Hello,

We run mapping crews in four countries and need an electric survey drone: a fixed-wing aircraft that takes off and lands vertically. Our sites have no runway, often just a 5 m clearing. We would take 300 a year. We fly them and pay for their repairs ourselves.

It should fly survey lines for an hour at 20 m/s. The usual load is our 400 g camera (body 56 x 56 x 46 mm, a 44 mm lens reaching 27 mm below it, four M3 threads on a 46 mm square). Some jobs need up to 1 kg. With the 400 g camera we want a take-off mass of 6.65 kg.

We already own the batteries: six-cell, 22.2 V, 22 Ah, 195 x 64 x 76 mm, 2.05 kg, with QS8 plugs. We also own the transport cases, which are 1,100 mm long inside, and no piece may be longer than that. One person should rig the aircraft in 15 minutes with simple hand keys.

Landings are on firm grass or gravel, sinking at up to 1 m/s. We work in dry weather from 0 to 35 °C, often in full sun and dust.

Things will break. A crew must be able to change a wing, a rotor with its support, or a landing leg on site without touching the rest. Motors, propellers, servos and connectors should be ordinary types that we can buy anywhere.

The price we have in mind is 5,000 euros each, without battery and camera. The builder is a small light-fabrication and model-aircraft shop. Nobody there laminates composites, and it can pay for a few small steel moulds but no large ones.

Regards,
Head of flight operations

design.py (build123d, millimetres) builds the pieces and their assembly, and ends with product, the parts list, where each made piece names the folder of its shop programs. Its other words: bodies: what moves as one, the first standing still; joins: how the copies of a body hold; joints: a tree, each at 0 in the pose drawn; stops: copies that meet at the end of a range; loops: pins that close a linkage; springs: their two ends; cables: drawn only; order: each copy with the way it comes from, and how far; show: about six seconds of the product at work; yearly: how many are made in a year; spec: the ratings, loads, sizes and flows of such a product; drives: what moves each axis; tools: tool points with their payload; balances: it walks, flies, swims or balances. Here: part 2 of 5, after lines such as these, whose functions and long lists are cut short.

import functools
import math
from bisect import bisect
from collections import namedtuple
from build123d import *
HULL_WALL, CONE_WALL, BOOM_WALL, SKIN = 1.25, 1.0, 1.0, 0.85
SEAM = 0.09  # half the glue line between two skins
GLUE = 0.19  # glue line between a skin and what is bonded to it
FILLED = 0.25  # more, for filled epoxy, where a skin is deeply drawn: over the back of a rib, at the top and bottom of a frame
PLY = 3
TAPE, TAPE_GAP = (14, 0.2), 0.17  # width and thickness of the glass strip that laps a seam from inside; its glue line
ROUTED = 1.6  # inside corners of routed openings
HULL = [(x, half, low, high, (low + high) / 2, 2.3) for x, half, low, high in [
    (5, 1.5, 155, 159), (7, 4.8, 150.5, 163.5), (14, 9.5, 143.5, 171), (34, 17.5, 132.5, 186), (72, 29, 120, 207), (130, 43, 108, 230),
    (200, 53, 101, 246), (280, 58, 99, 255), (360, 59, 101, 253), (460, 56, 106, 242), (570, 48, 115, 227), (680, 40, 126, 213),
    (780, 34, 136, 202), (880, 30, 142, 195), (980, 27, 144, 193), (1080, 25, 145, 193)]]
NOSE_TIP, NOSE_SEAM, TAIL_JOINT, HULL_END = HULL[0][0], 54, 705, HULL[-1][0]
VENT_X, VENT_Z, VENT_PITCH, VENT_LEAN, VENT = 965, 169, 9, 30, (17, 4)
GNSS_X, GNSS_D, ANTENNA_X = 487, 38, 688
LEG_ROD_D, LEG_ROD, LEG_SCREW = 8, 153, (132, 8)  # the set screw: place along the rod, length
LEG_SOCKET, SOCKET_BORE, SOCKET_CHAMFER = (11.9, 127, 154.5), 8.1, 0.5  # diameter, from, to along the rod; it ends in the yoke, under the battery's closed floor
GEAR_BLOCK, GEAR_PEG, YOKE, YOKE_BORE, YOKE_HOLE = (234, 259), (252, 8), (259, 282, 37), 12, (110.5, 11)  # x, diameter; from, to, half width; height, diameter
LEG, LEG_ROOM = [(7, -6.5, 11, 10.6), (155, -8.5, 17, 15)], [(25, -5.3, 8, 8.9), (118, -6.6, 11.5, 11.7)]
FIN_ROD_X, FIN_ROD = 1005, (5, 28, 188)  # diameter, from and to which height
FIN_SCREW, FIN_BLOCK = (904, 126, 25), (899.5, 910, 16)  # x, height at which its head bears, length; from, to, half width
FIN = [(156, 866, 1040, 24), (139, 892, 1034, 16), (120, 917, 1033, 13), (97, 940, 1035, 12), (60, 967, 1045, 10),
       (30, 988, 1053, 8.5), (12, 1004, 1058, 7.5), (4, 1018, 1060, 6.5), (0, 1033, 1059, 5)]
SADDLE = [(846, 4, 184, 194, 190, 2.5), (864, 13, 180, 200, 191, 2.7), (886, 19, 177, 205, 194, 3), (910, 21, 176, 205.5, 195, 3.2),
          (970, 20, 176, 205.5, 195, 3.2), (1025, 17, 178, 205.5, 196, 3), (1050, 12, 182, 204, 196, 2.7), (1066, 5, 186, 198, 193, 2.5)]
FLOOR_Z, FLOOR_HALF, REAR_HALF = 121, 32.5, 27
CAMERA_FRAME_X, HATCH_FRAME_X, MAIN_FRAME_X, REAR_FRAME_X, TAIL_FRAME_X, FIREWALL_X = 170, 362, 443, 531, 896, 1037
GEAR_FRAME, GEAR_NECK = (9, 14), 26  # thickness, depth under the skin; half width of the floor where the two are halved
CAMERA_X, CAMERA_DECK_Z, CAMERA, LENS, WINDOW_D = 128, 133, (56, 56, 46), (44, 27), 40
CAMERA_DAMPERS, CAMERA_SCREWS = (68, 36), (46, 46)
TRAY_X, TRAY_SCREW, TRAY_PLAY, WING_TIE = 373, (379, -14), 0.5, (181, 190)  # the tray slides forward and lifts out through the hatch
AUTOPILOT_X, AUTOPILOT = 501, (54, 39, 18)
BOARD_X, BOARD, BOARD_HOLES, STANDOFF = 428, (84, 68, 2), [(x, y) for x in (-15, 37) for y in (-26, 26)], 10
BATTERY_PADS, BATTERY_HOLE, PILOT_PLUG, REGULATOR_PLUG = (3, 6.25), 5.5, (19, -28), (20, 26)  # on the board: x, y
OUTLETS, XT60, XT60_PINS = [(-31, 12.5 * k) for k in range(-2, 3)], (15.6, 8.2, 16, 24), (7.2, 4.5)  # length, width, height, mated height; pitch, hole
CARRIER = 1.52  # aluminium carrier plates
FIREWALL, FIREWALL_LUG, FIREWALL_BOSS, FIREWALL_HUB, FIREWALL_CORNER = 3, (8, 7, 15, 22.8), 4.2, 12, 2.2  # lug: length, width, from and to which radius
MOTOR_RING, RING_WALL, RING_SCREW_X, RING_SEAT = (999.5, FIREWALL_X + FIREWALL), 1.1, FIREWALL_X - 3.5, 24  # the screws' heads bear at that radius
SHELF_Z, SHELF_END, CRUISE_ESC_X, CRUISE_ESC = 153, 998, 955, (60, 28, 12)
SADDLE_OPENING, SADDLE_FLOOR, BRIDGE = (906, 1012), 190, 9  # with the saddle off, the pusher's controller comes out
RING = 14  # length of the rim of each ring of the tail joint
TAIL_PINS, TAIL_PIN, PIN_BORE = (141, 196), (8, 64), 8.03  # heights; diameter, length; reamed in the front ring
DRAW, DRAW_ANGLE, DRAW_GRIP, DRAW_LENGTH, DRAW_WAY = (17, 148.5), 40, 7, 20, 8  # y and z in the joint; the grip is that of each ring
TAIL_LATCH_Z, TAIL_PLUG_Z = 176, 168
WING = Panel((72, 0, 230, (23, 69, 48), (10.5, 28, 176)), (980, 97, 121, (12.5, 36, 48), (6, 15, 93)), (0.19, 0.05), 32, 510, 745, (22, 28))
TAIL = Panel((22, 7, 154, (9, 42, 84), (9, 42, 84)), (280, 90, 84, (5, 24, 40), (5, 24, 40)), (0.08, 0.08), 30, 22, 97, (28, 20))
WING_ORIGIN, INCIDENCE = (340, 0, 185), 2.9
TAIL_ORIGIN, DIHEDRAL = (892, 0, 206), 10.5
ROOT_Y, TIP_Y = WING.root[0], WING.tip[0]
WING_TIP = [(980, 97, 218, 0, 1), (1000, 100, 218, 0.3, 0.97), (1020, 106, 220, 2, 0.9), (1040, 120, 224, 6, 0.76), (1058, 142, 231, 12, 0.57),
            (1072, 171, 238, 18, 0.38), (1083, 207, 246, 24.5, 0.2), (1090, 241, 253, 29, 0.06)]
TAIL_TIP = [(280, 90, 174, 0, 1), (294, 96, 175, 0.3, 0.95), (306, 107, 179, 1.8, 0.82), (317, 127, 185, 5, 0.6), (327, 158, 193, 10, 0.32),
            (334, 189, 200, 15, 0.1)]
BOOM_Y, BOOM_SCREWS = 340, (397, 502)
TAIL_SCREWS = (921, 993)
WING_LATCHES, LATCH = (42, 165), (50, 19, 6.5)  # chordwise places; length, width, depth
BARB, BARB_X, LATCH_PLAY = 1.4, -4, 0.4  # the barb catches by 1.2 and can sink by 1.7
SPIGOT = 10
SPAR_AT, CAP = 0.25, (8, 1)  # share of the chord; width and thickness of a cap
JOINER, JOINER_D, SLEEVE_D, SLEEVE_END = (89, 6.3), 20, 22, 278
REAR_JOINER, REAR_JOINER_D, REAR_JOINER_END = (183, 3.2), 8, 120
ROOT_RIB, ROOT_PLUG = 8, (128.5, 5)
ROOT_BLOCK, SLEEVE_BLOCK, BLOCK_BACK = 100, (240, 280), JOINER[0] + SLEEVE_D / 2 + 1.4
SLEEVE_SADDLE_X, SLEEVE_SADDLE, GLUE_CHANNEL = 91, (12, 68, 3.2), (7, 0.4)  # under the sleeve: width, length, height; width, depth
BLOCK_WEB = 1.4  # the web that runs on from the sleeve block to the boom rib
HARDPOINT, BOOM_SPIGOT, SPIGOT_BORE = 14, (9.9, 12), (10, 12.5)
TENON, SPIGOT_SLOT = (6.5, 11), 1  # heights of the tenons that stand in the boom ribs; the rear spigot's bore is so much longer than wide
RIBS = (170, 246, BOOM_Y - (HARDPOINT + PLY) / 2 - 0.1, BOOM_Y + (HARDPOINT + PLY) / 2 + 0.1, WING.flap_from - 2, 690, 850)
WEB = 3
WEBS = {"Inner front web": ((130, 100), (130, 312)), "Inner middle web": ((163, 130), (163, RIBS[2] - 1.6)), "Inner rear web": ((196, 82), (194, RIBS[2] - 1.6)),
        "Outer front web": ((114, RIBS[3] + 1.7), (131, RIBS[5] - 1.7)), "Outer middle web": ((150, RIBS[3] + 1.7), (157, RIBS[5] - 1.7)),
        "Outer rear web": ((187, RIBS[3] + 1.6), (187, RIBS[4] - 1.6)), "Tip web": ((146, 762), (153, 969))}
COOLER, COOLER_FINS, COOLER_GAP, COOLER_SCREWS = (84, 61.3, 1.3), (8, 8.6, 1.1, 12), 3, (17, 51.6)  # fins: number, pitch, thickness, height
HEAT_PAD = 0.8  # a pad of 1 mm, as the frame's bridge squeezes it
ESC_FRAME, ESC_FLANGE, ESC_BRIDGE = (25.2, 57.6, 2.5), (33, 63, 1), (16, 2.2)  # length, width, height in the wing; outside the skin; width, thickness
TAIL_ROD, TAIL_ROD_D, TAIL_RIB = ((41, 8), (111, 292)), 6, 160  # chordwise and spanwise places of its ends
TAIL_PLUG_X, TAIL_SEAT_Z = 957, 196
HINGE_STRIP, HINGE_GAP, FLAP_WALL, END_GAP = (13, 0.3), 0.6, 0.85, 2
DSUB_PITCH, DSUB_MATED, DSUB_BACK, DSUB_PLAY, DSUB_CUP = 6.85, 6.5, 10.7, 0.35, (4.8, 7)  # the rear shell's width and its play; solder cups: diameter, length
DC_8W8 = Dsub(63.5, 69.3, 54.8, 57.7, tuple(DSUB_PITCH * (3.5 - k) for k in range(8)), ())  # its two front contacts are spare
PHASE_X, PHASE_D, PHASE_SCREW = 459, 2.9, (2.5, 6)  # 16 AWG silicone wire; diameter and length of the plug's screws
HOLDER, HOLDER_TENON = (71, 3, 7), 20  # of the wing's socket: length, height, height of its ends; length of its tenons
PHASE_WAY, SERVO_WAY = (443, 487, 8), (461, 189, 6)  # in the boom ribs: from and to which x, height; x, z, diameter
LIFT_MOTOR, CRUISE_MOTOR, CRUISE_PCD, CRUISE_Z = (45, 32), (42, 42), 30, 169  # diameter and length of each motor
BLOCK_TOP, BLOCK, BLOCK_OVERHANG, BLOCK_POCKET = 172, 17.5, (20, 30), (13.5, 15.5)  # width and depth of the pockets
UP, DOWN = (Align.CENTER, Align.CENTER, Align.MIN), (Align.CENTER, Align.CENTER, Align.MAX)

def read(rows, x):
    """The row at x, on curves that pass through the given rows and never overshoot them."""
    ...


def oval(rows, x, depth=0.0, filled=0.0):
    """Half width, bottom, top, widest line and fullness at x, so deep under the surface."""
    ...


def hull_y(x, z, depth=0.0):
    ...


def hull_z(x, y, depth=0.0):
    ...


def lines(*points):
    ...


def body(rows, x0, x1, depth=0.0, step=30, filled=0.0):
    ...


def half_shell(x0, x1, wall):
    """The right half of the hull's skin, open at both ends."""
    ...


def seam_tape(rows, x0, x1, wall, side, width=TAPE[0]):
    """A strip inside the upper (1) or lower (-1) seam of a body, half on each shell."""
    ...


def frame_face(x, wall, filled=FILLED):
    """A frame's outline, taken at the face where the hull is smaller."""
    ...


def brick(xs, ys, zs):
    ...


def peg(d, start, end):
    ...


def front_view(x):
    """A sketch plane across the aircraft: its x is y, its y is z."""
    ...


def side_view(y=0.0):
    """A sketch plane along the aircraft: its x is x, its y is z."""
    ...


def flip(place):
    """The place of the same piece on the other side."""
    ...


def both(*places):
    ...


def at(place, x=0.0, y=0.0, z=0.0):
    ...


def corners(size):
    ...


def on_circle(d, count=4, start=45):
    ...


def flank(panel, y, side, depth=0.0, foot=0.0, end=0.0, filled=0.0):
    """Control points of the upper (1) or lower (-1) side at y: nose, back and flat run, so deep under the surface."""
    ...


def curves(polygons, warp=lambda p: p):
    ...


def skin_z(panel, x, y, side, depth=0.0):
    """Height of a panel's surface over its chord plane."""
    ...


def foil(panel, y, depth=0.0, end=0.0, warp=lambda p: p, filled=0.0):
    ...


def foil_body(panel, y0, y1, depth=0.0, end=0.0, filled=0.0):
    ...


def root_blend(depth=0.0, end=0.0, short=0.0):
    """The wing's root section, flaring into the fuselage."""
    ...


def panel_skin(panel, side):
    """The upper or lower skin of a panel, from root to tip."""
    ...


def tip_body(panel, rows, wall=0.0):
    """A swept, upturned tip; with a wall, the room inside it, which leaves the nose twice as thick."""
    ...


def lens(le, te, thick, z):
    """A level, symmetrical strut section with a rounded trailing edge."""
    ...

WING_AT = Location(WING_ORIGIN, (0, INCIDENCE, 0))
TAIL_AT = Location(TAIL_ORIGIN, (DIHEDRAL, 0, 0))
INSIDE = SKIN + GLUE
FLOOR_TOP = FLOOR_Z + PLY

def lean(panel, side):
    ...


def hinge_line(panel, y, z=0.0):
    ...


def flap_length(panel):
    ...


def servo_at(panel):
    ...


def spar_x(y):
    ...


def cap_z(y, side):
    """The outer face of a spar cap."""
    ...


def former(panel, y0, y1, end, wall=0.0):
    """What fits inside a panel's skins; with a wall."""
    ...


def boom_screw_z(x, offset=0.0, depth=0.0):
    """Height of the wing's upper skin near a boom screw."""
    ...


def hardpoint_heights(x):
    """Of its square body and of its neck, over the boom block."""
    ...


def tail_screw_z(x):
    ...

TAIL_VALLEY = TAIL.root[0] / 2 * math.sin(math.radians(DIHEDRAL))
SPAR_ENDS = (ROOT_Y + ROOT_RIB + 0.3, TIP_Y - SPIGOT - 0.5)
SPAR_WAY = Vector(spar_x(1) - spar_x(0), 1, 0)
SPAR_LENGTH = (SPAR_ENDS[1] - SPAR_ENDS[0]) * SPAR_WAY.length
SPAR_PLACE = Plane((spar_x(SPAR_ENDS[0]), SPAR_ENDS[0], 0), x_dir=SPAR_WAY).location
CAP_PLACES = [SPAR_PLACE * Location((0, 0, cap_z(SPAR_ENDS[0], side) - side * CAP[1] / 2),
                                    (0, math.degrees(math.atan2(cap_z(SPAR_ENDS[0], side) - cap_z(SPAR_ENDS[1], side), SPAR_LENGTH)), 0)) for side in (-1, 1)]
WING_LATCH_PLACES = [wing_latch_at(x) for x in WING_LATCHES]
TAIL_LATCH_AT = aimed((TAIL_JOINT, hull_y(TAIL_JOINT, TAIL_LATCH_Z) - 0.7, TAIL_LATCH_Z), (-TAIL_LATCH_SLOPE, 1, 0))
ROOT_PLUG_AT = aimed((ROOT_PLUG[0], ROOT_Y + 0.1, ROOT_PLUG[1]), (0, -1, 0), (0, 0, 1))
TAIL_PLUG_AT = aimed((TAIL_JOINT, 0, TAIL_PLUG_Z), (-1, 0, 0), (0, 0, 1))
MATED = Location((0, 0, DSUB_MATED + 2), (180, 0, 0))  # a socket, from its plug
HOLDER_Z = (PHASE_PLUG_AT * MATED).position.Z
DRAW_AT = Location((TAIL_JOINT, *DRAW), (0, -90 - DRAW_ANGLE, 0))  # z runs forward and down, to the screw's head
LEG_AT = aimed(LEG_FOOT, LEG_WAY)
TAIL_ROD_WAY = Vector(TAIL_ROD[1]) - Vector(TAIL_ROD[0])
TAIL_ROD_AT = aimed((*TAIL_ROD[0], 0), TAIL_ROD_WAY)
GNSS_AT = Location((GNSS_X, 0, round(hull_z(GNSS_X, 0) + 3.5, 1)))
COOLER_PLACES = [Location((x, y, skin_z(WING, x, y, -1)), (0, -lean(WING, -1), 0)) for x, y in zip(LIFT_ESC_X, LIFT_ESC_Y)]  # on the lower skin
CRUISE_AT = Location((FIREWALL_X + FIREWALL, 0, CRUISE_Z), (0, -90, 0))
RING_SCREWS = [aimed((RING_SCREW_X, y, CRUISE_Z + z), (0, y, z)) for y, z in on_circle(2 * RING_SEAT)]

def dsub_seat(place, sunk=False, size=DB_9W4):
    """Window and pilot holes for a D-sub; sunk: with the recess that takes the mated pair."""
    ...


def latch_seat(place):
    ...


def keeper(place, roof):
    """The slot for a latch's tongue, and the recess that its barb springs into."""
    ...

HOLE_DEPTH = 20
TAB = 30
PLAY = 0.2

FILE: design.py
def make_floor():
    x0, x1, x2, x3 = CAMERA_FRAME_X + PLY, MAIN_FRAME_X, REAR_FRAME_X, REAR_FRAME_X + PLY
    with BuildPart() as part:
        with BuildSketch(Plane.XY.offset(FLOOR_Z)):
            for a, b, half in ((CAMERA_FRAME_X, x0, TAB / 2), (x0, x1, FLOOR_HALF), (x1, x2, REAR_HALF), (x2, x3, TAB / 2)):
                with Locations(((a + b) / 2, 0)):
                    Rectangle(b - a, 2 * half)
            with Locations(*[(x, 0) for x in (212, 335, AUTOPILOT_X, BOARD_X)]):
                RectangleRounded(44, 34, 8, mode=Mode.SUBTRACT)
            with Locations(*[(YOKE[1] + GEAR_FRAME[0] / 2, side * FLOOR_HALF) for side in (-1, 1)]):
                Rectangle(GEAR_FRAME[0] + PLAY, 2 * (FLOOR_HALF - GEAR_NECK), mode=Mode.SUBTRACT)
            with Locations((GEAR_PEG[0], 0)):
                Circle((GEAR_PEG[1] + PLAY) / 2, mode=Mode.SUBTRACT)
            with Locations(TRAY_SCREW):
                Circle(2.25, mode=Mode.SUBTRACT)
        extrude(amount=PLY)
    return part.part


def deck_outline(x0, x1, z, wall):
    """A level deck that meets the hull on both sides."""
    xs = [x0 + (x1 - x0) * k / 8 for k in range(9)]
    right, left = (Edge.make_spline([Vector(x, way * hull_y(x, z, wall + 0.05), z) for x in xs]) for way in (1, -1))
    return Face(Wire([right, *lines(right @ 1, left @ 1), left, *lines(left @ 0, right @ 0)]))


def make_camera_deck():
    with BuildPart() as part:
        extrude(deck_outline(NOSE_SEAM + 11, CAMERA_FRAME_X, CAMERA_DECK_Z, HULL_WALL), PLY, dir=(0, 0, 1))
        add(brick((CAMERA_FRAME_X - 1, CAMERA_FRAME_X + PLY), (-TAB / 2, TAB / 2), (CAMERA_DECK_Z, CAMERA_DECK_Z + PLY)))
        with BuildSketch(Plane.XY.offset(CAMERA_DECK_Z)):
            with Locations((CAMERA_X, 0)):
                Circle(LENS[0] / 2 + 3)
                with Locations(*corners(CAMERA_DAMPERS)):
                    Circle(1.7)
        extrude(amount=PLY, mode=Mode.SUBTRACT)
    return part.part


TRAY_HOLES = [(BOARD_X + x, y) for x, y in BOARD_HOLES]
COUNTERSINK = (3.4, 6.9)  # for ISO 10642 M3


def make_avionics_tray():
    """Its tongue goes under the rear frame's bar, and one thumb screw holds its front."""
    tongue, half = REAR_FRAME_X + 2 * PLY, TAB / 2 - TRAY_PLAY
    right = [(TRAY_X, FLOOR_HALF - TRAY_PLAY), (REAR_FRAME_X - 7, FLOOR_HALF - TRAY_PLAY), (REAR_FRAME_X - TRAY_PLAY, REAR_HALF - TRAY_PLAY),
             (REAR_FRAME_X - TRAY_PLAY, half), (tongue - PLY, half), (tongue, half - PLY)]
    with BuildPart() as part:
        with BuildSketch(Plane.XY.offset(FLOOR_TOP)):
            Polygon(*[(x, -y) for x, y in right], *right[::-1], align=None)
            with Locations((AUTOPILOT_X, 0), (BOARD_X - 15, 0)):
                RectangleRounded(26, 32, 6, mode=Mode.SUBTRACT)
            with Locations(TRAY_SCREW):
                Circle(2.25, mode=Mode.SUBTRACT)
        extrude(amount=PLY)
        with Locations(*[Location((x, y, FLOOR_TOP), (180, 0, 0)) for x, y in TRAY_HOLES]):
            CounterSinkHole(COUNTERSINK[0] / 2, COUNTERSINK[1] / 2, counter_sink_angle=90)
    return part.part


def make_camera_carrier():
    with BuildPart() as part:
        with BuildSketch():
            RectangleRounded(*CAMERA[:2], 4)
            RectangleRounded(CAMERA_DAMPERS[0] + 10, CAMERA_DAMPERS[1] + 10, 4)
            Circle(LENS[0] / 2 + 0.5, mode=Mode.SUBTRACT)
            with Locations(*corners(CAMERA_DAMPERS), *corners(CAMERA_SCREWS)):
                Circle(1.7, mode=Mode.SUBTRACT)
        extrude(amount=CARRIER)
    return part.part


def make_autopilot_carrier():
    with BuildPart() as part:
        with BuildSketch():
            RectangleRounded(AUTOPILOT[0] + 1, AUTOPILOT[1] + 1, 2)
            RectangleRounded(26, 20, 5, mode=Mode.SUBTRACT)
        extrude(amount=CARRIER)
    return part.part


def make_power_board():
    with BuildPart() as part:
        with BuildSketch():
            RectangleRounded(*BOARD[:2], 3)
            with Locations(*BOARD_HOLES):
                Circle(1.6, mode=Mode.SUBTRACT)
            with Locations(*[(BATTERY_PADS[0], side * BATTERY_PADS[1]) for side in (-1, 1)]):
                Circle(BATTERY_HOLE / 2, mode=Mode.SUBTRACT)
            with Locations(*OUTLETS), GridLocations(XT60_PINS[0], 0, 2, 1):
                Circle(XT60_PINS[1] / 2, mode=Mode.SUBTRACT)
        extrude(amount=BOARD[2])
    return part.part


OVER_TAPE = round(oval(HULL, GEAR_BLOCK[0], HULL_WALL)[1] + 0.8, 1)
YOKE_BORES = [(place * Location((0, 0, LEG_SOCKET[1] + 3), (180, 0, 0)), YOKE_BORE, LEG_SOCKET[2] - LEG_SOCKET[1] - 3) for place in both(LEG_AT)]


def make_gear_block():
    """A hollow cradle ahead of the yoke, which spreads the raked legs' moment over belly and floor: 0.7 MPa on its glue. Its pegs stand in floor and yoke."""
    (x0, x1), (z, d) = GEAR_BLOCK, YOKE_HOLE
    with BuildPart() as hollows:
        add([brick((x0 + 1.5, x1 - 2), ys, (OVER_TAPE + 1.2, FLOOR_TOP)) for ys in ((-31, -1), (1, 31))])
        add(body(HULL, x0 - 20, x1 + 20, HULL_WALL + 2), mode=Mode.INTERSECT)
    with BuildPart() as part:
        add(brick(GEAR_BLOCK, (-YOKE[2], YOKE[2]), (90, FLOOR_Z)))
        add(body(HULL, x0 - 20, x1 + 20, HULL_WALL + 0.11, filled=FILLED / 2), mode=Mode.INTERSECT)
        add(hollows.part, mode=Mode.SUBTRACT)
        add(brick((x0, x1), (-TAPE[0] / 2 - 0.5, TAPE[0] / 2 + 0.5), (90, OVER_TAPE)), mode=Mode.SUBTRACT)
        add([peg(GEAR_PEG[1], (GEAR_PEG[0], 0, FLOOR_Z - 3), (GEAR_PEG[0], 0, FLOOR_TOP - 0.3)), peg(d - 0.2, (x1 - 1, 0, z), (x1 + 5, 0, z))])
        chamfer(part.edges().filter_by(GeomType.CIRCLE).group_by(Axis.X)[-1], LEAD_IN)
    return part.part


def yoke_outline():
    """Seen along the aircraft: x is y, y is z."""
    half, ys = YOKE[2], (12, 20, 29, YOKE[2])
    middle = oval(HULL, YOKE[0])[3]
    belly = [(y, round(2 * middle - hull_z(YOKE[0], y, HULL_WALL + GLUE), 1)) for y in ys]
    with BuildSketch() as outline:
        with BuildLine():
            Polyline((0, FLOOR_Z), (half, FLOOR_Z), belly[-1])
            Spline(*belly)
            Line(belly[0], (0, belly[0][1]))
            mirror(about=Plane.YZ)
        make_face()
    return outline.sketch


def make_gear_yoke():
    """It takes both legs' sockets, so that their sideways moments meet in metal."""
    x0, x1, _ = YOKE
    with BuildPart() as part:
        extrude(front_view(x0) * yoke_outline(), x1 - x0, dir=(1, 0, 0))
        add(peg(YOKE_HOLE[1], (x0, 0, YOKE_HOLE[0]), (x1, 0, YOKE_HOLE[0])), mode=Mode.SUBTRACT)
        add([cut for bore in YOKE_BORES for cut in drilled(*bore)], mode=Mode.SUBTRACT)
    return part.part


SOCKET_SCREW_Z = LEG_SCREW[0] - LEG_SOCKET[1]


def make_leg_socket():
    """Closed at the top, where the rod stops. The leg slides in, and comes out when the set screw is undone."""
    d, start, end = LEG_SOCKET
    with BuildPart() as part:
        Cylinder(d / 2, end - start, align=UP)
        chamfer(part.edges().filter_by(GeomType.CIRCLE), SOCKET_CHAMFER)
        Cylinder(SOCKET_BORE / 2, LEG_ROD - start, align=UP, mode=Mode.SUBTRACT)
        Cone(SOCKET_BORE / 2 + SOCKET_CHAMFER, SOCKET_BORE / 2, SOCKET_CHAMFER, align=UP, mode=Mode.SUBTRACT)
        add(peg(3, (0, 0, SOCKET_SCREW_Z), (d, 0, SOCKET_SCREW_Z)), mode=Mode.SUBTRACT)  # M3
    return part.part


# ---------------------------------------------------------------- fittings on the fuselage
@functools.cache
def make_leg_right():
    """A hollow fairing, bonded to the rod at the foot. The set screw stands in the hole in its trailing edge, and keeps it in line."""
    outside, room = (Solid.make_loft([lens(le, te, thick, z) for z, le, te, thick in rows]) for rows in (LEG, LEG_ROOM))
    with BuildPart() as part:
        add(outside)
        add(LEG_AT.inverse() * body(HULL, 220, 330, -0.06), mode=Mode.SUBTRACT)
        add(room, mode=Mode.SUBTRACT)
        for d, start in ((LEG_ROD_D + 0.15, 0), (LEG_SOCKET[0] + 0.3, LEG_SOCKET[1] - 0.5)):
            add(peg(d, (0, 0, start), (0, 0, LEG_ROD)), mode=Mode.SUBTRACT)
        add(peg(3.2, (0, 0, LEG_SCREW[0]), (20, 0, LEG_SCREW[0])), mode=Mode.SUBTRACT)
    return part.part


def make_leg_left():
    return mirror(make_leg_right(), Plane.XZ)


@functools.cache
def make_stub_right():
    socket = ROOT_PLUG_AT * MATED
    with BuildPart() as room:
        add(root_blend(1.2, 10, 2))
        add([peg(d + 4, (x, 20, z), (x, 80, z)) for d, (x, z) in ((SLEEVE_D, JOINER), (REAR_JOINER_D + 3, REAR_JOINER))], mode=Mode.SUBTRACT)
        add(socket * brick((-20, 20), (-28.5, 28.5), (-7, 12)), mode=Mode.SUBTRACT)
        add([place * brick((-13.5, 5), (-8.2, 8.2), (-LATCH[2] - 3.2, 5)) for place in WING_LATCH_PLACES], mode=Mode.SUBTRACT)
    with BuildPart() as part:
        add(root_blend())
        add(room.part, mode=Mode.SUBTRACT)
        add(WING_AT.inverse() * body(HULL, 300, 630, -0.06), mode=Mode.SUBTRACT)
        add([peg(d, (x, 20, z), (x, 80, z)) for d, (x, z) in ((SLEEVE_D + 0.15, JOINER), (REAR_JOINER_D + 0.2, REAR_JOINER))], mode=Mode.SUBTRACT)
        add(dsub_seat(socket, sunk=True), mode=Mode.SUBTRACT)
        add([cut for place in WING_LATCH_PLACES for cut in keeper(place, TONGUE[1] - LATCH[2] + BARB + 0.4)], mode=Mode.SUBTRACT)
    return part.part


def make_stub_left():
    return mirror(make_stub_right(), Plane.XZ)


def make_gnss_seat():
    with BuildPart() as part:
        with Locations(GNSS_AT):
            Cylinder(GNSS_D / 2 - 5, 12, align=DOWN)
            Cylinder(4, 12, align=DOWN, mode=Mode.SUBTRACT)
        add(body(HULL, GNSS_X - 45, GNSS_X + 45, -0.06), mode=Mode.SUBTRACT)
    return part.part


def joint_ring(way, wall):
    """One ring of the tail joint, with its bulkhead, the sockets for the pins and the bosses for the screws: way -1 in the fuselage, 1 in the tail boom."""
    def along(a, b):
        return tuple(sorted((TAIL_JOINT + way * a, TAIL_JOINT + way * b)))

    boss = peg(DRAW_WAY + 3.5, (0, 0, 6 * way), (0, 0, 50 if way < 0 else -DRAW_GRIP - 3))
    with BuildPart() as room:
        add(body(HULL, *along(2, 60), wall + 1.7))
        add(brick(along(RING, 61), (-50, 50), (100, 230)))
        add([brick(along(0, TAIL_PIN[1] / 2 + 2.5), (-5.8, 5.8), zs) for zs in ((100, TAIL_PINS[0] + 5.8), (TAIL_PINS[1] - 5.8, 230))], mode=Mode.SUBTRACT)
        add(brick(along(0, 7.5 if way > 0 else 16), (-28.5, 28.5), (TAIL_PLUG_Z - 8.2, TAIL_PLUG_Z + 8.2)), mode=Mode.SUBTRACT)
        add([place * brick((-13.5, 30 if way > 0 else 5), (-11.5, 11.5), (-LATCH[2] - 3.2, 6)) for place in both(TAIL_LATCH_AT)], mode=Mode.SUBTRACT)
        add([place * boss for place in both(DRAW_AT)], mode=Mode.SUBTRACT)
    with BuildPart() as part:
        add(body(HULL, *along(0, 40), wall + GLUE, filled=FILLED))
        add(room.part, mode=Mode.SUBTRACT)
        with BuildSketch(front_view(TAIL_JOINT)):
            with Locations(*[(0, z) for z in TAIL_PINS]):
                Circle(TAIL_PIN[0] / 2 + 0.07 if way > 0 else PIN_BORE / 2)
        extrude(amount=TAIL_PIN[1] / 2 + (0.3 if way > 0 else 1), both=True, mode=Mode.SUBTRACT)
        with BuildSketch(front_view(TAIL_JOINT)):
            with Locations((-16, 188), (16, 188)):
                Circle(7)
        extrude(amount=4, both=True, mode=Mode.SUBTRACT)
        add([place * peg(4.5, (0, 0, -DRAW_LENGTH), (0, 0, DRAW_LENGTH)) for place in both(DRAW_AT)], mode=Mode.SUBTRACT)
    return part.part


def make_front_joint_ring():
    flat = hull_y(TAIL_JOINT, TAIL_PLUG_Z, HULL_WALL + GLUE + FILLED)
    with BuildPart() as part:
        add(joint_ring(-1, HULL_WALL))
        add(dsub_seat(TAIL_PLUG_AT * MATED, sunk=True), mode=Mode.SUBTRACT)
        add([place * peg(DRAW_WAY, (0, 0, DRAW_GRIP), (0, 0, 60)) for place in both(DRAW_AT)], mode=Mode.SUBTRACT)
        add([cut for place in both(TAIL_LATCH_AT) for cut in keeper(place, 2)], mode=Mode.SUBTRACT)
        add([brick((TAIL_JOINT - 7, TAIL_JOINT + 1), ys, (140, 200)) for ys in ((flat, 50), (-50, -flat))], mode=Mode.SUBTRACT)
        add(brick((660, ANTENNA_X - 3), (-2.5, 2.5), (TAIL_PINS[1] + 5.5, 220)), mode=Mode.SUBTRACT)
    return part.part


DRAFT, SHUT_DRAFT = 1, 3  # of moulded walls, and where the mould's halves shut on each other
TONGUE = (11.6, 3)  # width, thickness


def latch_cores():
    """The hollows under the button and under the heel."""
    with BuildPart() as cores:
        for x, length, width, high in ((21, 16, 7.6, 5), (45.5, 13, 15, 3.8)):
            with BuildSketch(Plane.XY.offset(-LATCH[2])):
                with Locations((x, 0)):
                    RectangleRounded(length, width, 1)
            extrude(amount=high, taper=DRAFT)
    return cores.part


def make_latch():
    """Pressing the button lowers the tongue, and its barb leaves the keeper."""
    length, width, depth = LATCH
    back = TONGUE[1] - depth
    with BuildPart() as part:
        with BuildSketch(Plane.XY.offset(-depth)):
            with Locations((4 + length / 2, 0)):
                RectangleRounded(length, width, 2)
            RectangleRounded(74, TONGUE[0] + 2.4, 0.6, mode=Mode.SUBTRACT)
        extrude(amount=depth + 0.8, taper=DRAFT)
        with BuildSketch(Plane.XY.offset(1)):
            with Locations((44.5, 0)):
                RectangleRounded(12, 13, 1)
        extrude(amount=-2, taper=DRAFT, mode=Mode.SUBTRACT)
        with BuildSketch(side_view()):
            Polygon((-10.5, -depth), (38, -depth), (38, back), (-8.15, back), (-10.5, back - 1.1), align=None)
        extrude(amount=TONGUE[0] / 2, both=True)
        with BuildSketch(side_view()):
            Polygon((-8.15, back), (BARB_X, back), (BARB_X, back + BARB), (BARB_X - 1.6, back + BARB), align=None)
        extrude(amount=TONGUE[0] / 2 - 0.5, both=True)
        with BuildSketch(Plane.XY.offset(back)):
            with Locations((21, 0)):
                RectangleRounded(20, TONGUE[0] - 0.2, 1.5)
        extrude(amount=4, taper=DRAFT)
        with Locations(*[(x, 0, back + 4) for x in (15, 19, 23, 27)]):
            Box(1.2, 8, 1, mode=Mode.SUBTRACT)
        add(latch_cores(), mode=Mode.SUBTRACT)
    return part.part


# ================================================================ tail boom
def tail_boom_openings():
    """From the side: the latch's window, three vents and the opening under the tail."""
    with BuildSketch() as openings:
        with Locations((TAIL_JOINT + 4 + LATCH[0] / 2 - 0.2, TAIL_LATCH_Z)):
            RectangleRounded(LATCH[0] + 0.8, LATCH[1] + 0.6, 2.4)
        with Locations(*[(VENT_X + k * VENT_PITCH, VENT_Z) for k in (-1, 0, 1)]):
            SlotOverall(*VENT, rotation=90 + VENT_LEAN)
        with Locations((sum(SADDLE_OPENING) / 2, SADDLE_FLOOR + 10)):
            RectangleRounded(SADDLE_OPENING[1] - SADDLE_OPENING[0], 20, 4.2)
    return openings.sketch


TAIL_BOOM_HOLES = [((FIN_ROD_X, 0, 138), (0, 0, 1), FIN_ROD[0] + 0.5), ((FIN_SCREW[0], 0, 138), (0, 0, 1), 5),
                   *[(tuple(at(place, z=10)), tuple(at(place, z=-1) - place.position), 6.2) for place in RING_SCREWS if place.position.Y > 0]]


@functools.cache
def make_tail_boom_right():
    with BuildPart() as part:
        add(half_shell(TAIL_JOINT + SEAM, HULL_END, CONE_WALL))
        extrude(side_view() * tail_boom_openings(), 80, both=True, mode=Mode.SUBTRACT)
        add([peg(d, start, Vector(start) + Vector(way) * HOLE_DEPTH) for start, way, d in TAIL_BOOM_HOLES], mode=Mode.SUBTRACT)
    return part.part


def make_tail_boom_left():
    return mirror(make_tail_boom_right(), Plane.XZ)


DRAW_NUTS = both(DRAW_AT * Location((0, 0, -DRAW_GRIP), (180, 0, 30)))


def make_rear_joint_ring():
    with BuildPart() as part:
        add(joint_ring(1, CONE_WALL))
        add(dsub_seat(TAIL_PLUG_AT), mode=Mode.SUBTRACT)
        with BuildSketch(*[Plane(place) for place in DRAW_NUTS]):
            RegularPolygon(3.6, 6, major_radius=False)  # for an M4 nut
        extrude(amount=8, mode=Mode.SUBTRACT)
        add([cut for place in both(TAIL_LATCH_AT) for cut in latch_seat(place)], mode=Mode.SUBTRACT)
    return part.part


def make_tail_frame():
    with BuildPart() as part:
        extrude(frame_face(TAIL_FRAME_X, CONE_WALL), PLY, dir=(1, 0, 0))
        with BuildSketch(front_view(TAIL_FRAME_X)):
            with Locations((0, SHELF_Z + PLY / 2)):
                Rectangle(20 + PLAY, PLY + PLAY)
            with Locations((0, 173)):
                RectangleRounded(38, 26, 9)
        extrude(amount=PLY, mode=Mode.SUBTRACT)
    return part.part


def make_shelf():
    with BuildPart() as part:
        extrude(deck_outline(TAIL_FRAME_X + PLY, SHELF_END, SHELF_Z, CONE_WALL), PLY, dir=(0, 0, 1))
        add(brick((TAIL_FRAME_X, TAIL_FRAME_X + PLY + 1), (-10, 10), (SHELF_Z, SHELF_Z + PLY)))
        with BuildSketch(Plane.XY.offset(SHELF_Z)):
            with Locations((CRUISE_ESC_X, 0)):
                SlotOverall(80, 16)
        extrude(amount=PLY, mode=Mode.SUBTRACT)
    return part.part


def make_tail_back_tape():
    return seam_tape(HULL, TAIL_JOINT + 42, SADDLE_OPENING[0] - 2, CONE_WALL, 1)


def make_tail_belly_tape():
    with BuildPart() as part:
        add(seam_tape(HULL, TAIL_JOINT + 42, MOTOR_RING[0] - 1, CONE_WALL, -1))
        add(peg(5, (FIN_SCREW[0], 0, 138), (FIN_SCREW[0], 0, 150)), mode=Mode.SUBTRACT)
    return part.part


FIN_THREAD = Location((FIN_SCREW[0], 0, round(oval(HULL, FIN_SCREW[0], CONE_WALL)[1] + 1.3, 1)), (180, 0, 0))  # over the tape


def make_fin_block():
    """Bonded inside the belly, astride the tape; it takes the insert of the fin's screw."""
    (x0, x1, half), x, z = FIN_BLOCK, FIN_SCREW[0], FIN_THREAD.position.Z
    with BuildPart() as part:
        add(brick((x0, x1), (-half, half), (140, SHELF_Z - 1)))
        add(body(HULL, x0 - 20, x1 + 20, CONE_WALL + GLUE - 0.05), mode=Mode.INTERSECT)
        add(brick((x0 - 1, x1 + 1), (-TAPE[0] / 2 - 1.5, TAPE[0] / 2 + 1.5), (130, z)), mode=Mode.SUBTRACT)
        add([peg(5, (x, 0, 140), (x, 0, z + 6)), peg(4.4, (x, 0, 140), (x, 0, SHELF_Z))], mode=Mode.SUBTRACT)
    return part.part


def firewall_outline():
    """A star: four arms under the motor's screws, four out to the ring, and 600 mm2 between them for the cooling air and the leads."""
    _, width, _, reach = FIREWALL_LUG
    with BuildSketch() as outline:
        for angle in (0, 90):
            SlotCenterToCenter(CRUISE_PCD, 2 * FIREWALL_BOSS, rotation=angle)
            Rectangle(3 * reach, width, rotation=angle + 45)
        Circle(reach, mode=Mode.INTERSECT)
        fillet([v for v in outline.vertices() if math.hypot(v.X, v.Y) < CRUISE_PCD / 2], FIREWALL_CORNER)
    return outline.sketch


def make_firewall():
    """The cross mount of the pusher's motor, about its shaft; z runs forward. With its four radial screws out, both slide out of the tail."""
    length, width, start, reach = FIREWALL_LUG
    with BuildPart() as part:
        extrude(firewall_outline(), FIREWALL + length)
        with BuildSketch(Plane.XY.offset(FIREWALL)):
            Circle(start)
            for angle in (0, 90):
                Rectangle(3 * reach, 2 * FIREWALL_BOSS + 2, rotation=angle)
        extrude(amount=length, mode=Mode.SUBTRACT)
        Cylinder(FIREWALL_HUB / 2, FIREWALL, align=UP, mode=Mode.SUBTRACT)
        with Locations(*on_circle(CRUISE_PCD, start=0)):  # four M4 on 30
            Cylinder(2.25, FIREWALL, align=UP, mode=Mode.SUBTRACT)
        add([CRUISE_AT.inverse() * place * peg(3, (0, 0, 0), (0, 0, -reach / 2)) for place in RING_SCREWS], mode=Mode.SUBTRACT)  # M3
    return part.part


def make_motor_ring():
    """Bonded in the tail cone. It takes the thrust on four shoulders and the fin's rod in its post, and keeps the motor's heat from the skin."""
    (x0, x1), (length, width, _, reach) = MOTOR_RING, FIREWALL_LUG
    shoulder, post = FIREWALL_X - length - RING_SCREW_X, FIN_ROD[0] + 3.5
    with BuildPart() as room:
        add(body(HULL, x0 - 5, x1 + 5, CONE_WALL + GLUE + RING_WALL, filled=FILLED))
        add([place * brick((shoulder - 4, 20), (-width / 2 - 1.5, width / 2 + 1.5), (-5.5, 5)) for place in RING_SCREWS], mode=Mode.SUBTRACT)
        add([peg(post, (FIN_ROD_X, 0, 130), (FIN_ROD_X, 0, 200)), brick((FIN_ROD_X - 4.5, FIN_ROD_X + 4.5), (-30, 30), (SADDLE_FLOOR - 4, 200))], mode=Mode.SUBTRACT)
    with BuildPart() as part:
        add(body(HULL, x0, x1, CONE_WALL + GLUE, filled=FILLED))
        add(room.part, mode=Mode.SUBTRACT)
        add(brick((x0 - 1, SADDLE_OPENING[1]), (-30, 30), (SADDLE_FLOOR - 0.2, 200)), mode=Mode.SUBTRACT)
        for place in RING_SCREWS:
            lug = place * brick((shoulder, 20), (-width / 2 - 0.15, width / 2 + 0.15), (-10, 5))
            add(lug & peg(2 * reach + 0.1, (x0, 0, CRUISE_Z), (x1 + 5, 0, CRUISE_Z)), mode=Mode.SUBTRACT)
            add([place * peg(3.4, (0, 0, -5), (0, 0, 1)), place * peg(6.2, (0, 0, 0), (0, 0, 5))], mode=Mode.SUBTRACT)
        add(peg(FIN_ROD[0] + 0.15, (FIN_ROD_X, 0, 130), (FIN_ROD_X, 0, FIN_ROD[2])), mode=Mode.SUBTRACT)
    return part.part


def make_fin():
    """The rear foot; its rod takes a sideways landing, 3.4 N m, at 280 MPa. It slides out of the motor ring once the screw in the leading edge is undone."""
    (d, low, high), (x, seat, _) = FIN_ROD, FIN_SCREW
    with BuildPart() as room:
        add(Solid.make_loft([lens(le + 5, te - 14, thick - 2.1, z + 1) for z, le, te, thick in FIN[:6]]))
        add(brick((FIN_ROD_X - d / 2 - 1.2, FIN_ROD_X + d / 2 + 1.2), (-15, 15), (0, high)), mode=Mode.SUBTRACT)
    with BuildPart() as part:
        add(Solid.make_loft([lens(le, te, thick, z) for z, le, te, thick in FIN]))
        add(room.part, mode=Mode.SUBTRACT)
        add(peg(10, (x, 0, seat), (x, 0, 150)))
        add(body(HULL, 840, 1070, -0.06), mode=Mode.SUBTRACT)
        add(peg(4.5, (x, 0, seat - 1), (x, 0, 150)), mode=Mode.SUBTRACT)
        add(peg(d + 0.15, (FIN_ROD_X, 0, low), (FIN_ROD_X, 0, high)), mode=Mode.SUBTRACT)
    return part.part


def tail_middle(depth=0.0, end=0.0, reach=0.0):
    """The curved middle of the V-tail, from the root of one panel to that of the other."""
    y = TAIL.root[0]
    return Solid.make_loft([foil(TAIL, y + reach, depth, end, lambda p: at(flip(TAIL_AT), p.X, -p.Y, p.Z)),
                            foil(TAIL, y / 2, depth, end, lambda p: Vector(TAIL_ORIGIN) + (p.X, 0, p.Z + TAIL_VALLEY)),
                            foil(TAIL, y + reach, depth, end, lambda p: at(TAIL_AT, *p))])


KEEL, TAIL_PLUG = ((TAIL_SCREWS[0] - 7, TAIL_SCREWS[1] + 7), 6), (22, 7)


def tail_plug_pocket(zs):
    return brick((TAIL_PLUG_X - TAIL_PLUG[0] / 2 - 0.08, TAIL_PLUG_X + TAIL_PLUG[0] / 2 + 0.08), (-TAIL_PLUG[1] / 2 - 0.08, TAIL_PLUG[1] / 2 + 0.08), zs)


def tail_bridge(x):
    """Bonded across the tail boom; it takes the insert of one tail screw."""
    with BuildPart() as part:
        add(brick((x - BRIDGE / 2, x + BRIDGE / 2), (-30, 30), (SADDLE_FLOOR - BRIDGE, SADDLE_FLOOR)))
        add(body(HULL, x - 30, x + 30, CONE_WALL + GLUE - 0.03), mode=Mode.INTERSECT)
        add([peg(5, (x, 0, SADDLE_FLOOR - 6), (x, 0, 200)), peg(4.4, (x, 0, 170), (x, 0, 200))], mode=Mode.SUBTRACT)
    return part.part


def make_front_tail_bridge():
    return tail_bridge(TAIL_SCREWS[0])


def make_rear_tail_bridge():
    return tail_bridge(TAIL_SCREWS[1])

def make_tail_saddle():
    """The tail screws clamp it between the V-tail and the bridges."""
    (x0, x1), half = KEEL
    with BuildPart() as hull:
        add(body(HULL, 820, HULL_END, -0.06))
        add(brick((SADDLE_OPENING[0] + 1, SADDLE_OPENING[1] - 1), (-40, 40), (SADDLE_FLOOR + GLUE, 220)), mode=Mode.SUBTRACT)
    with BuildPart() as room:
        add(body(SADDLE, 872, 1046, 1.6, 16))
        add(tail_middle(-1.6, reach=3), mode=Mode.SUBTRACT)
        add(brick((x0 - 1.7, x1 + 1.7), (-half - 1.7, half + 1.7), (TAIL_SEAT_Z - 3, 220)), mode=Mode.SUBTRACT)
        add([brick((x - 1, x + 1), (-30, 30), (170, 220)) for x in TAIL_SCREWS], mode=Mode.SUBTRACT)
    with BuildPart() as part:
        add(body(SADDLE, SADDLE[0][0], SADDLE[-1][0], step=16))
        add([hull.part, room.part], mode=Mode.SUBTRACT)
        add(tail_middle(-0.25, reach=3), mode=Mode.SUBTRACT)
        add(brick((x0 - 0.2, x1 + 0.2), (-half - 0.2, half + 0.2), (TAIL_SEAT_Z, 220)), mode=Mode.SUBTRACT)
        add([peg(9, (x, 0, SADDLE_FLOOR), (x, 0, TAIL_SEAT_Z - 1)) for x in TAIL_SCREWS])
        add([peg(4.5, (x, 0, 180), (x, 0, 220)) for x in TAIL_SCREWS], mode=Mode.SUBTRACT)
        add(tail_plug_pocket((180, 220)), mode=Mode.SUBTRACT)
    return part.part


# ================================================================ wings and V-tail
BROKEN = (0.4, 0.2)  # width and depth of a broken edge
SERVO_BAY = ((-12, 26.5), (-46, 11))  # the frame's body, from the servo's arm


def plan(place):
    """A place in a panel, seen from above."""
    way = at(place, x=1) - place.position
    return Location((place.position.X, place.position.Y), math.degrees(math.atan2(way.Y, way.X)))


def skin_openings(panel, side):
    """From above: what is routed out of a panel's upper (1) or lower (-1) skin."""
    (x0, x1), (y0, y1) = SERVO_BAY
    with BuildSketch() as openings:
        with Locations(plan(hinge_line(panel, panel.flap_from)) * Pos(-HINGE_GAP, 0 if panel is WING else -8)):
            RectangleRounded(panel.flap + 8, flap_length(panel) + 20, ROUTED, align=Align.MIN)
        if side < 0:
            with Locations(plan(servo_at(panel)) * Pos((x0 + x1) / 2, (y0 + y1) / 2)):
                RectangleRounded(x1 - x0 + 1, y1 - y0 + 0.6, 2)
        if panel is WING and side > 0:
            with Locations(*[plan(place * Pos(4 + LATCH[0] / 2, 0, -0.5)) for place in WING_LATCH_PLACES]):
                RectangleRounded(LATCH[0] + 0.7, LATCH[1] + 0.7, 2.4)
            with Locations(*[plan(WING_AT.inverse() * Pos(x, BOOM_Y, boom_screw_z(x))) for x in BOOM_SCREWS]):
                Circle(HARDPOINT_NECK / 2 + 0.4)
        if panel is WING and side < 0:
            for start, end in ((BOOM_SCREWS[0] - HARDPOINT / 2, BOOM_SCREWS[0] + HARDPOINT / 2), (PHASE_X - DC_8W8.flange / 2 - 0.5, BOOM_SCREWS[1] + HARDPOINT / 2)):
                with Locations(plan(WING_AT.inverse() * Pos((start + end) / 2, BOOM_Y, BLOCK_TOP + 1))):
                    RectangleRounded(end - start + 0.8, HARDPOINT + 0.6, 2.2)
            with Locations(*[plan(place) for place in COOLER_PLACES]):
                RectangleRounded(ESC_FRAME[0] + 0.6, ESC_FRAME[1] + 0.6, 2)
    return openings.sketch


def broken_edges():
    """The routed edges of the wing's thin lower skin are broken on the inside."""
    with BuildPart() as edges:
        extrude(offset(skin_openings(WING, -1), BROKEN[0], mode=Mode.PRIVATE), 40, both=True)
        add(foil_body(WING, ROOT_Y - 1, TIP_Y + 1, SKIN - BROKEN[1]), mode=Mode.INTERSECT)
    return edges.part


@functools.cache
def routed_skin(panel, side):
    with BuildPart() as part:
        add(panel_skin(panel, side))
        extrude(skin_openings(panel, side), 40, both=True, mode=Mode.SUBTRACT)
        if panel is WING and side < 0:
            add(broken_edges(), mode=Mode.SUBTRACT)
    return part.part


def make_wing_upper_right():
    return routed_skin(WING, 1)


def make_wing_lower_right():
    return routed_skin(WING, -1)


def make_wing_upper_left():
    return mirror(routed_skin(WING, 1), Plane.XZ)


def make_wing_lower_left():
    return mirror(routed_skin(WING, -1), Plane.XZ)


def make_tail_upper_right():
    return routed_skin(TAIL, 1)


def make_tail_lower_right():
    return routed_skin(TAIL, -1)


def make_tail_upper_left():
    return mirror(routed_skin(TAIL, 1), Plane.XZ)


def make_tail_lower_left():
    return mirror(routed_skin(TAIL, -1), Plane.XZ)


TIP_WALL = 1.1


@functools.cache
def make_wing_tip_right():
    """Hollow, and open through its spigot."""
    rows = [(y, *read(WING_TIP, y)) for y in range(TIP_Y, WING_TIP[-1][0] + 1, 10)]
    with BuildPart() as part:
        add(tip_body(WING, rows))
        add(former(WING, TIP_Y - SPIGOT, TIP_Y + 2, WING.flap + 12))
        add(tip_body(WING, [(TIP_Y + 2.5, *read(WING_TIP, TIP_Y + 2.5)), *rows[1:8]], TIP_WALL), mode=Mode.SUBTRACT)
        add(former(WING, TIP_Y - 2 * SPIGOT, TIP_Y + 3, WING.flap + 14, TIP_WALL), mode=Mode.SUBTRACT)
    return part.part


def make_wing_tip_left():
    return mirror(make_wing_tip_right(), Plane.XZ)


@functools.cache
def make_nose_tape_right():
    """The strip inside the seam of the leading edge."""
    def nose(y, depth):
        upper, lower = (curves(flank(WING, y, side, depth))[0] for side in (1, -1))
        points = [*(lower @ (k / 14) for k in range(4, 0, -1)), *(upper @ (k / 26) for k in range(5))]
        return Edge.make_spline(points, parameters=list(range(9)))

    sections = []
    for y in SPAR_ENDS:
        outer, inner = nose(y, SKIN + TAPE_GAP), nose(y, SKIN + TAPE_GAP + TAPE[1])
        sections.append(Wire([outer, *lines(outer @ 1, inner @ 1), inner, *lines(inner @ 0, outer @ 0)]))
    return Solid.make_loft(sections, ruled=True)


def make_nose_tape_left():
    return mirror(make_nose_tape_right(), Plane.XZ)


@functools.cache
def make_tail_tip_right():
    y = TAIL.tip[0]
    with BuildPart() as part:
        add(tip_body(TAIL, TAIL_TIP))
        add(former(TAIL, y - SPIGOT, y + 1, TAIL.flap + 7))
        add(TAIL_ROD_AT * peg(TAIL_ROD_D + 0.15, (0, 0, 200), (0, 0, TAIL_ROD_WAY.length + 0.2)), mode=Mode.SUBTRACT)
    return part.part


def make_tail_tip_left():
    return mirror(make_tail_tip_right(), Plane.XZ)


def make_tail_centre():
    """Joins the two panels."""
    y, ((x0, x1), half) = TAIL.root[0], KEEL

    def pair(solid):
        return [TAIL_AT * solid, flip(TAIL_AT) * solid.mirror(Plane.XZ)]

    with BuildPart() as room:
        add(tail_middle(1.1, 16, -2))
        add(pair(former(TAIL, y - 4, y + SPIGOT + 1, TAIL.flap + 9, 1)))
        add(pair(TAIL_ROD_AT * brick((-4.6, 4.6), (-20, 20), (-2, 40))), mode=Mode.SUBTRACT)
        add([peg(9, (x, 0, 190), (x, 0, 230)) for x in TAIL_SCREWS], mode=Mode.SUBTRACT)
    with BuildPart() as part:
        add(tail_middle())
        add(pair(former(TAIL, y - 1, y + SPIGOT, TAIL.flap + 7)))
        add(brick((x0, x1), (-half, half), (TAIL_SEAT_Z, TAIL_ORIGIN[2])))
        add([peg(8.4, (x, 0, TAIL_ORIGIN[2]), (x, 0, tail_screw_z(x))) for x in TAIL_SCREWS])
        add(room.part, mode=Mode.SUBTRACT)
        add(pair(TAIL_ROD_AT * peg(TAIL_ROD_D + 0.15, (0, 0, -0.2), (0, 0, 45))), mode=Mode.SUBTRACT)
        add([peg(4.5, (x, 0, 190), (x, 0, 230)) for x in TAIL_SCREWS], mode=Mode.SUBTRACT)
        add(tail_plug_pocket((190, TAIL_ORIGIN[2])), mode=Mode.SUBTRACT)
    return part.part


# ---------------------------------------------------------------- inside the panels, all
def spar_room():
    """What the spar's web and caps take up, with their glue lines."""
    along, cap = (-0.2, SPAR_LENGTH), CAP[0] / 2 + 0.2
    return [SPAR_PLACE * brick(along, (-PLY / 2 - 0.1, PLY / 2 + 0.1), (-40, 40)),
            *(place * brick(along, (-cap, cap), sorted((-side * (CAP[1] / 2 + 0.1), side * 5))) for place, side in zip(CAP_PLACES, (-1, 1)))]


@functools.cache
def make_root_rib_right():
    y0, y1 = ROOT_Y + 0.1, ROOT_Y + ROOT_RIB
    with BuildPart() as part:
        with BuildSketch():
            with Locations((-5, y0)):
                Rectangle(WING.root[2], y1 - y0, align=Align.MIN)
            with Locations(*[(x, y0) for x in WING_LATCHES]):
                Rectangle(LATCH[1] + 4, 26, align=(Align.CENTER, Align.MIN))
            with Locations((WING_LATCHES[0], y0)):
                Rectangle(BLOCK_BACK - WING_LATCHES[0], ROOT_BLOCK - y0, align=Align.MIN)
            with Locations((REAR_JOINER[0] - 0.5, y0)):
                Rectangle(REAR_JOINER_D + 5, REAR_JOINER_END + 2 - y0, align=(Align.CENTER, Align.MIN))
        extrude(amount=40, both=True)
        add(former(WING, ROOT_Y - 5, REAR_JOINER_END + 9, 18), mode=Mode.INTERSECT)
        add(peg(SLEEVE_D + 0.15, (JOINER[0], 60, JOINER[1]), (JOINER[0], ROOT_BLOCK + 1, JOINER[1])), mode=Mode.SUBTRACT)
        for cut in spar_room():
            add(cut, mode=Mode.SUBTRACT)
        add(peg(REAR_JOINER_D + 0.2, (REAR_JOINER[0], 60, REAR_JOINER[1]), (REAR_JOINER[0], REAR_JOINER_END + 0.3, REAR_JOINER[1])), mode=Mode.SUBTRACT)
        add([cut for place in WING_LATCH_PLACES for cut in latch_seat(place)] + dsub_seat(ROOT_PLUG_AT), mode=Mode.SUBTRACT)
        with BuildSketch(side_view(y0)):
            with Locations((WING_LATCHES[0], -0.5)):
                SlotOverall(20, 13)
            with Locations((19, 2)):
                Circle(6)
        extrude(amount=30, both=True, mode=Mode.SUBTRACT)
    return part.part


def make_root_rib_left():
    return mirror(make_root_rib_right(), Plane.XZ)


@functools.cache
def make_sleeve_block_right():
    """Its web carries both skins as far as the boom rib."""
    (y0, y1), end, x = SLEEVE_BLOCK, RIBS[2] - PLY / 2 - 0.1, BLOCK_BACK - BLOCK_WEB
    with BuildPart() as part:
        with BuildSketch():
            Polygon((spar_x(y0), y0), (BLOCK_BACK, y0), (BLOCK_BACK, end), (x, end), (x, y1), (spar_x(y1), y1), align=None)
        extrude(amount=40, both=True)
        add(Solid.make_loft([foil(WING, y0 - 1, INSIDE, 18), foil(WING, end + 1, INSIDE + 0.06, 18, filled=FILLED)], ruled=True), mode=Mode.INTERSECT)
        for cut in spar_room():
            add(cut, mode=Mode.SUBTRACT)
        add(peg(SLEEVE_D + 0.15, (JOINER[0], y0 - 1, JOINER[1]), (JOINER[0], SLEEVE_END + 0.2, JOINER[1])), mode=Mode.SUBTRACT)
        add(peg(SLEEVE_D - 4, (JOINER[0], y0, JOINER[1]), (JOINER[0], y1 + 1, JOINER[1])), mode=Mode.SUBTRACT)
    return part.part


def make_sleeve_block_left():
    return mirror(make_sleeve_block_right(), Plane.XZ)


SLEEVE_SADDLE_AT = Location((SLEEVE_SADDLE_X, 0, skin_z(WING, SLEEVE_SADDLE_X, RIBS[0], -1, INSIDE - 0.04)), (0, -lean(WING, -1), 0))


def glue_channel():
    return brick((-GLUE_CHANNEL[0] / 2, GLUE_CHANNEL[0] / 2), (2 - SLEEVE_SADDLE[1] / 2, SLEEVE_SADDLE[1] / 2 - 2), (0, GLUE_CHANNEL[1]))


def make_sleeve_saddle():
    """Bonded between the sleeve and the flat lower skin, on each side of the first rib."""
    width, length, high = SLEEVE_SADDLE
    with BuildPart() as part:
        with BuildSketch():
            RectangleRounded(width, length, 1)
        extrude(amount=high, taper=DRAFT)
        add(SLEEVE_SADDLE_AT.inverse() * peg(SLEEVE_D + 0.2, *[(JOINER[0], y, JOINER[1]) for y in (-length, length)]), mode=Mode.SUBTRACT)
        add(glue_channel(), mode=Mode.SUBTRACT)
    return part.part


def wing_middle(x, y):
    return (skin_z(WING, x, y, 1) + skin_z(WING, x, y, -1)) / 2


def web_at(name):
    start, end = WEBS[name]
    return Plane((*start, 0), x_dir=Vector(end) - Vector(start)).location


def web_x(name, y):
    (x0, y0), (x1, y1) = WEBS[name]
    return x0 + (x1 - x0) * (y - y0) / (y1 - y0)


def crosses(name, y):
    return WEBS[name][0][1] < y < WEBS[name][1][1]


def web(name):
    """x along the span, slotted from below for the ribs."""
    (_, y0), (_, y1) = ends = WEBS[name]
    stretch, ys = math.dist(*ends) / (y1 - y0), [y0 + (y1 - y0) * k / 4 for k in range(5)]
    with BuildPart() as part:
        with BuildSketch(side_view()):
            Polygon(*[((y - y0) * stretch, skin_z(WING, web_x(name, y), y, side, INSIDE)) for side in (-1, 1) for y in (ys if side > 0 else ys[::4])[::-side]], align=None)
            for y in RIBS:
                if crosses(name, y):
                    with Locations(((y - y0) * stretch, wing_middle(web_x(name, y), y) + 0.05)):
                        Rectangle(PLY + 0.3, 30, align=(Align.CENTER, Align.MAX), mode=Mode.SUBTRACT)
        extrude(amount=WEB / 2, both=True)
    return part.part


def make_inner_front_web():
    return web("Inner front web")


def make_inner_middle_web():
    return web("Inner middle web")


def make_inner_rear_web():
    return web("Inner rear web")


def make_outer_front_web():
    return web("Outer front web")


def make_outer_middle_web():
    return web("Outer middle web")


def make_outer_rear_web():
    return web("Outer rear web")


def make_tip_web():
    return web("Tip web")


def spar_middle(y):
    return (cap_z(y, 1) + cap_z(y, -1)) / 2


def make_spar_web():
    """x along the span, slotted from above for the ribs beyond the sleeve."""
    edge = CAP[1] + 0.05
    with BuildPart() as part:
        with BuildSketch(side_view()):
            Polygon((0, cap_z(SPAR_ENDS[0], -1) + edge), (SPAR_LENGTH, cap_z(SPAR_ENDS[1], -1) + edge),
                    (SPAR_LENGTH, cap_z(SPAR_ENDS[1], 1) - edge), (0, cap_z(SPAR_ENDS[0], 1) - edge), align=None)
            with Locations(*[((y - SPAR_ENDS[0]) * SPAR_WAY.length, spar_middle(y) - 0.05) for y in RIBS[2:]]):
                Rectangle(PLY + 0.45, 30, align=(Align.CENTER, Align.MIN), mode=Mode.SUBTRACT)
        extrude(amount=PLY / 2, both=True)
    return part.part


def rib_face(panel, y):
    """A rib's outline, on its inboard face; it ends at the hinge spar, or where the panel gets too thin."""
    end = panel.flap + 8 if y > panel.flap_from else 20
    return Face(foil(panel, y + PLY / 2, INSIDE, end, lambda p: Vector(p.X, -PLY / 2, p.Z), FILLED))


def level(x, z):
    """A place on a rib, given in the aircraft's x and z."""
    point = at(WING_AT.inverse(), x, 0, z)
    return Location((point.X, point.Z), INCIDENCE)


def rib(y, holes=(), slots=(), start=None):
    """A wing rib that is halved over the spar, or starts behind it. holes: x and diameter; slots: from x, to x and height."""
    x = spar_x(y)
    with BuildPart() as part:
        extrude(rib_face(WING, y), PLY, dir=(0, 1, 0))
        with BuildSketch(side_view()):
            if start:
                Rectangle(start, 80, align=(Align.MIN, Align.CENTER))
            with Locations((x, spar_middle(y) + 0.05)):
                Rectangle(PLY + 0.45, 30, align=(Align.CENTER, Align.MAX))
            with Locations(*[(x, cap_z(y, side) + side * (2 - CAP[1] - 0.08)) for side in (-1, 1)]):
                Rectangle(CAP[0] + 0.6, 4)
            for u in [web_x(name, y) for name in WEBS if crosses(name, y)]:
                with Locations((u, wing_middle(u, y) - 0.05)):
                    Rectangle(WEB + 0.3, 30, align=(Align.CENTER, Align.MIN))
            for u, d in holes:
                with Locations((u, wing_middle(u, y))):
                    Circle(d / 2)
            for a, b, height in slots:
                with Locations(((a + b) / 2, wing_middle((a + b) / 2, y))):
                    SlotOverall(b - a, height)
            if y < SLEEVE_END:
                with Locations(JOINER):
                    Circle(SLEEVE_D / 2 + 0.1)
            if abs(y - BOOM_Y) < HARDPOINT:
                with Locations(*[level(u, BLOCK_TOP + sum(TENON) / 2) for u in BOOM_SCREWS]):
                    Rectangle(HARDPOINT + 0.15, TENON[1] - TENON[0] + 0.15)
                with Locations(level(PHASE_X, HOLDER_Z + HOLDER[1] / 2)):
                    Rectangle(HOLDER_TENON + 0.2, HOLDER[1] + 0.2)
                with Locations(level(*SERVO_WAY[:2])):
                    Circle(SERVO_WAY[2] / 2)
                if y < BOOM_Y:
                    with Locations(level(PHASE_WAY[0], HOLDER_Z - 0.1)):
                        RectangleRounded(PHASE_WAY[1] - PHASE_WAY[0], PHASE_WAY[2], 2, align=Align.MIN)
        extrude(amount=PLY, both=True, mode=Mode.SUBTRACT)
    return part.part


def make_inner_sleeve_rib():
    return rib(RIBS[0], slots=[(105, 125, 13), (135, 157, 11)], start=spar_x(RIBS[0]) + PLY / 2 + 0.2)


def make_outer_sleeve_rib():
    return rib(RIBS[1], slots=[(106, 125, 12), (135, 157, 11)], start=BLOCK_BACK + 0.05)


def make_inner_boom_rib():
    return rib(RIBS[2])


def make_outer_boom_rib():
    return rib(RIBS[3])


def make_aileron_rib():
    return rib(RIBS[4], [(73, 12), (106, 11), (138, 10)])


def make_servo_rib():
    return rib(RIBS[5], [(144, 8)])


def make_tip_rib():
    return rib(RIBS[6], [(133, 8)])


def make_tail_rib():
    x = TAIL_ROD[0][0] + (TAIL_RIB - TAIL_ROD[0][1]) * TAIL_ROD_WAY.X / TAIL_ROD_WAY.Y
    with BuildPart() as part:
        extrude(rib_face(TAIL, TAIL_RIB), PLY, dir=(0, 1, 0))
        with BuildSketch(side_view()):
            with Locations((x, 0)):
                SlotOverall(TAIL_ROD_D + 1.2, TAIL_ROD_D + 0.15)
        extrude(amount=PLY, both=True, mode=Mode.SUBTRACT)
    return part.part


HARDPOINT_NECK, HARDPOINT_CORNER, HARDPOINT_HOLE, LEAD_IN = 9, 2, 6, 0.5


def hardpoint(x, slot=0.0):
    """Its tenons stand in the two boom ribs."""
    shoulder, top = hardpoint_heights(x)
    with BuildPart() as part:
        with BuildSketch():
            RectangleRounded(HARDPOINT, HARDPOINT, HARDPOINT_CORNER)
        extrude(amount=shoulder)
        with BuildSketch(Plane.XY.offset(TENON[0])):
            RectangleRounded(HARDPOINT, HARDPOINT + 2 * PLY, HARDPOINT_CORNER)
        extrude(amount=TENON[1] - TENON[0])
        Cylinder(HARDPOINT_NECK / 2, top, align=UP)
        for d, depth, taper in ((SPIGOT_BORE[0], SPIGOT_BORE[1], 0), (SPIGOT_BORE[0] + 2 * LEAD_IN, LEAD_IN, 45)):
            with BuildSketch():
                SlotCenterToCenter(slot, d) if slot else Circle(d / 2)
            extrude(amount=depth, taper=taper, mode=Mode.SUBTRACT)
        Cylinder(HARDPOINT_HOLE / 2, top, align=UP, mode=Mode.SUBTRACT)
    return part.part


def make_front_hardpoint():
    return hardpoint(BOOM_SCREWS[0])


def make_rear_hardpoint():
    return hardpoint(BOOM_SCREWS[1], SPIGOT_SLOT)


def make_socket_holder():
    """It hangs by its tenons between the boom ribs, and takes the phase socket from below."""
    length, high, ends = HOLDER
    with BuildPart() as part:
        with BuildSketch():
            Rectangle(length, HARDPOINT)
            Rectangle(HOLDER_TENON, HARDPOINT + 2 * PLY)
        extrude(amount=high)
        with BuildSketch():
            Rectangle(length, HARDPOINT)
            Rectangle(DC_8W8.back + 2 * DSUB_PLAY, HARDPOINT, mode=Mode.SUBTRACT)
        extrude(amount=ends)
        add(dsub_seat(Rot(180, 0, 90), size=DC_8W8), mode=Mode.SUBTRACT)
        with GridLocations(DC_8W8.holes, 0, 2, 1):
            Cylinder(0.85, ends, align=UP, mode=Mode.SUBTRACT)
    return part.part


def cooler_section():
    """Across the fins: y and z."""
    count, pitch, thick, high = COOLER_FINS
    half, base = COOLER[1] / 2, -COOLER[2]
    fins = [((k - (count - 1) / 2) * pitch + u * thick / 2, base - v * high) for k in range(count) for u, v in ((-1, 0), (-1, 1), (1, 1), (1, 0))]
    return [(half, 0), (-half, 0), *fins[1:-1]]


def make_cooling_plate():
    """A length of finned profile; the fins lie along the airflow."""
    with BuildPart() as part:
        with BuildSketch(front_view(0)):
            Polygon(*cooler_section(), align=None)
        extrude(amount=COOLER[0] / 2, both=True)
        with Locations(*corners(COOLER_SCREWS)):
            Cylinder(1.25, COOLER[2], align=DOWN, mode=Mode.SUBTRACT)
    return part.part


ESC_Z, FLANGE_Z = HEAT_PAD - COOLER_GAP, -SEAM
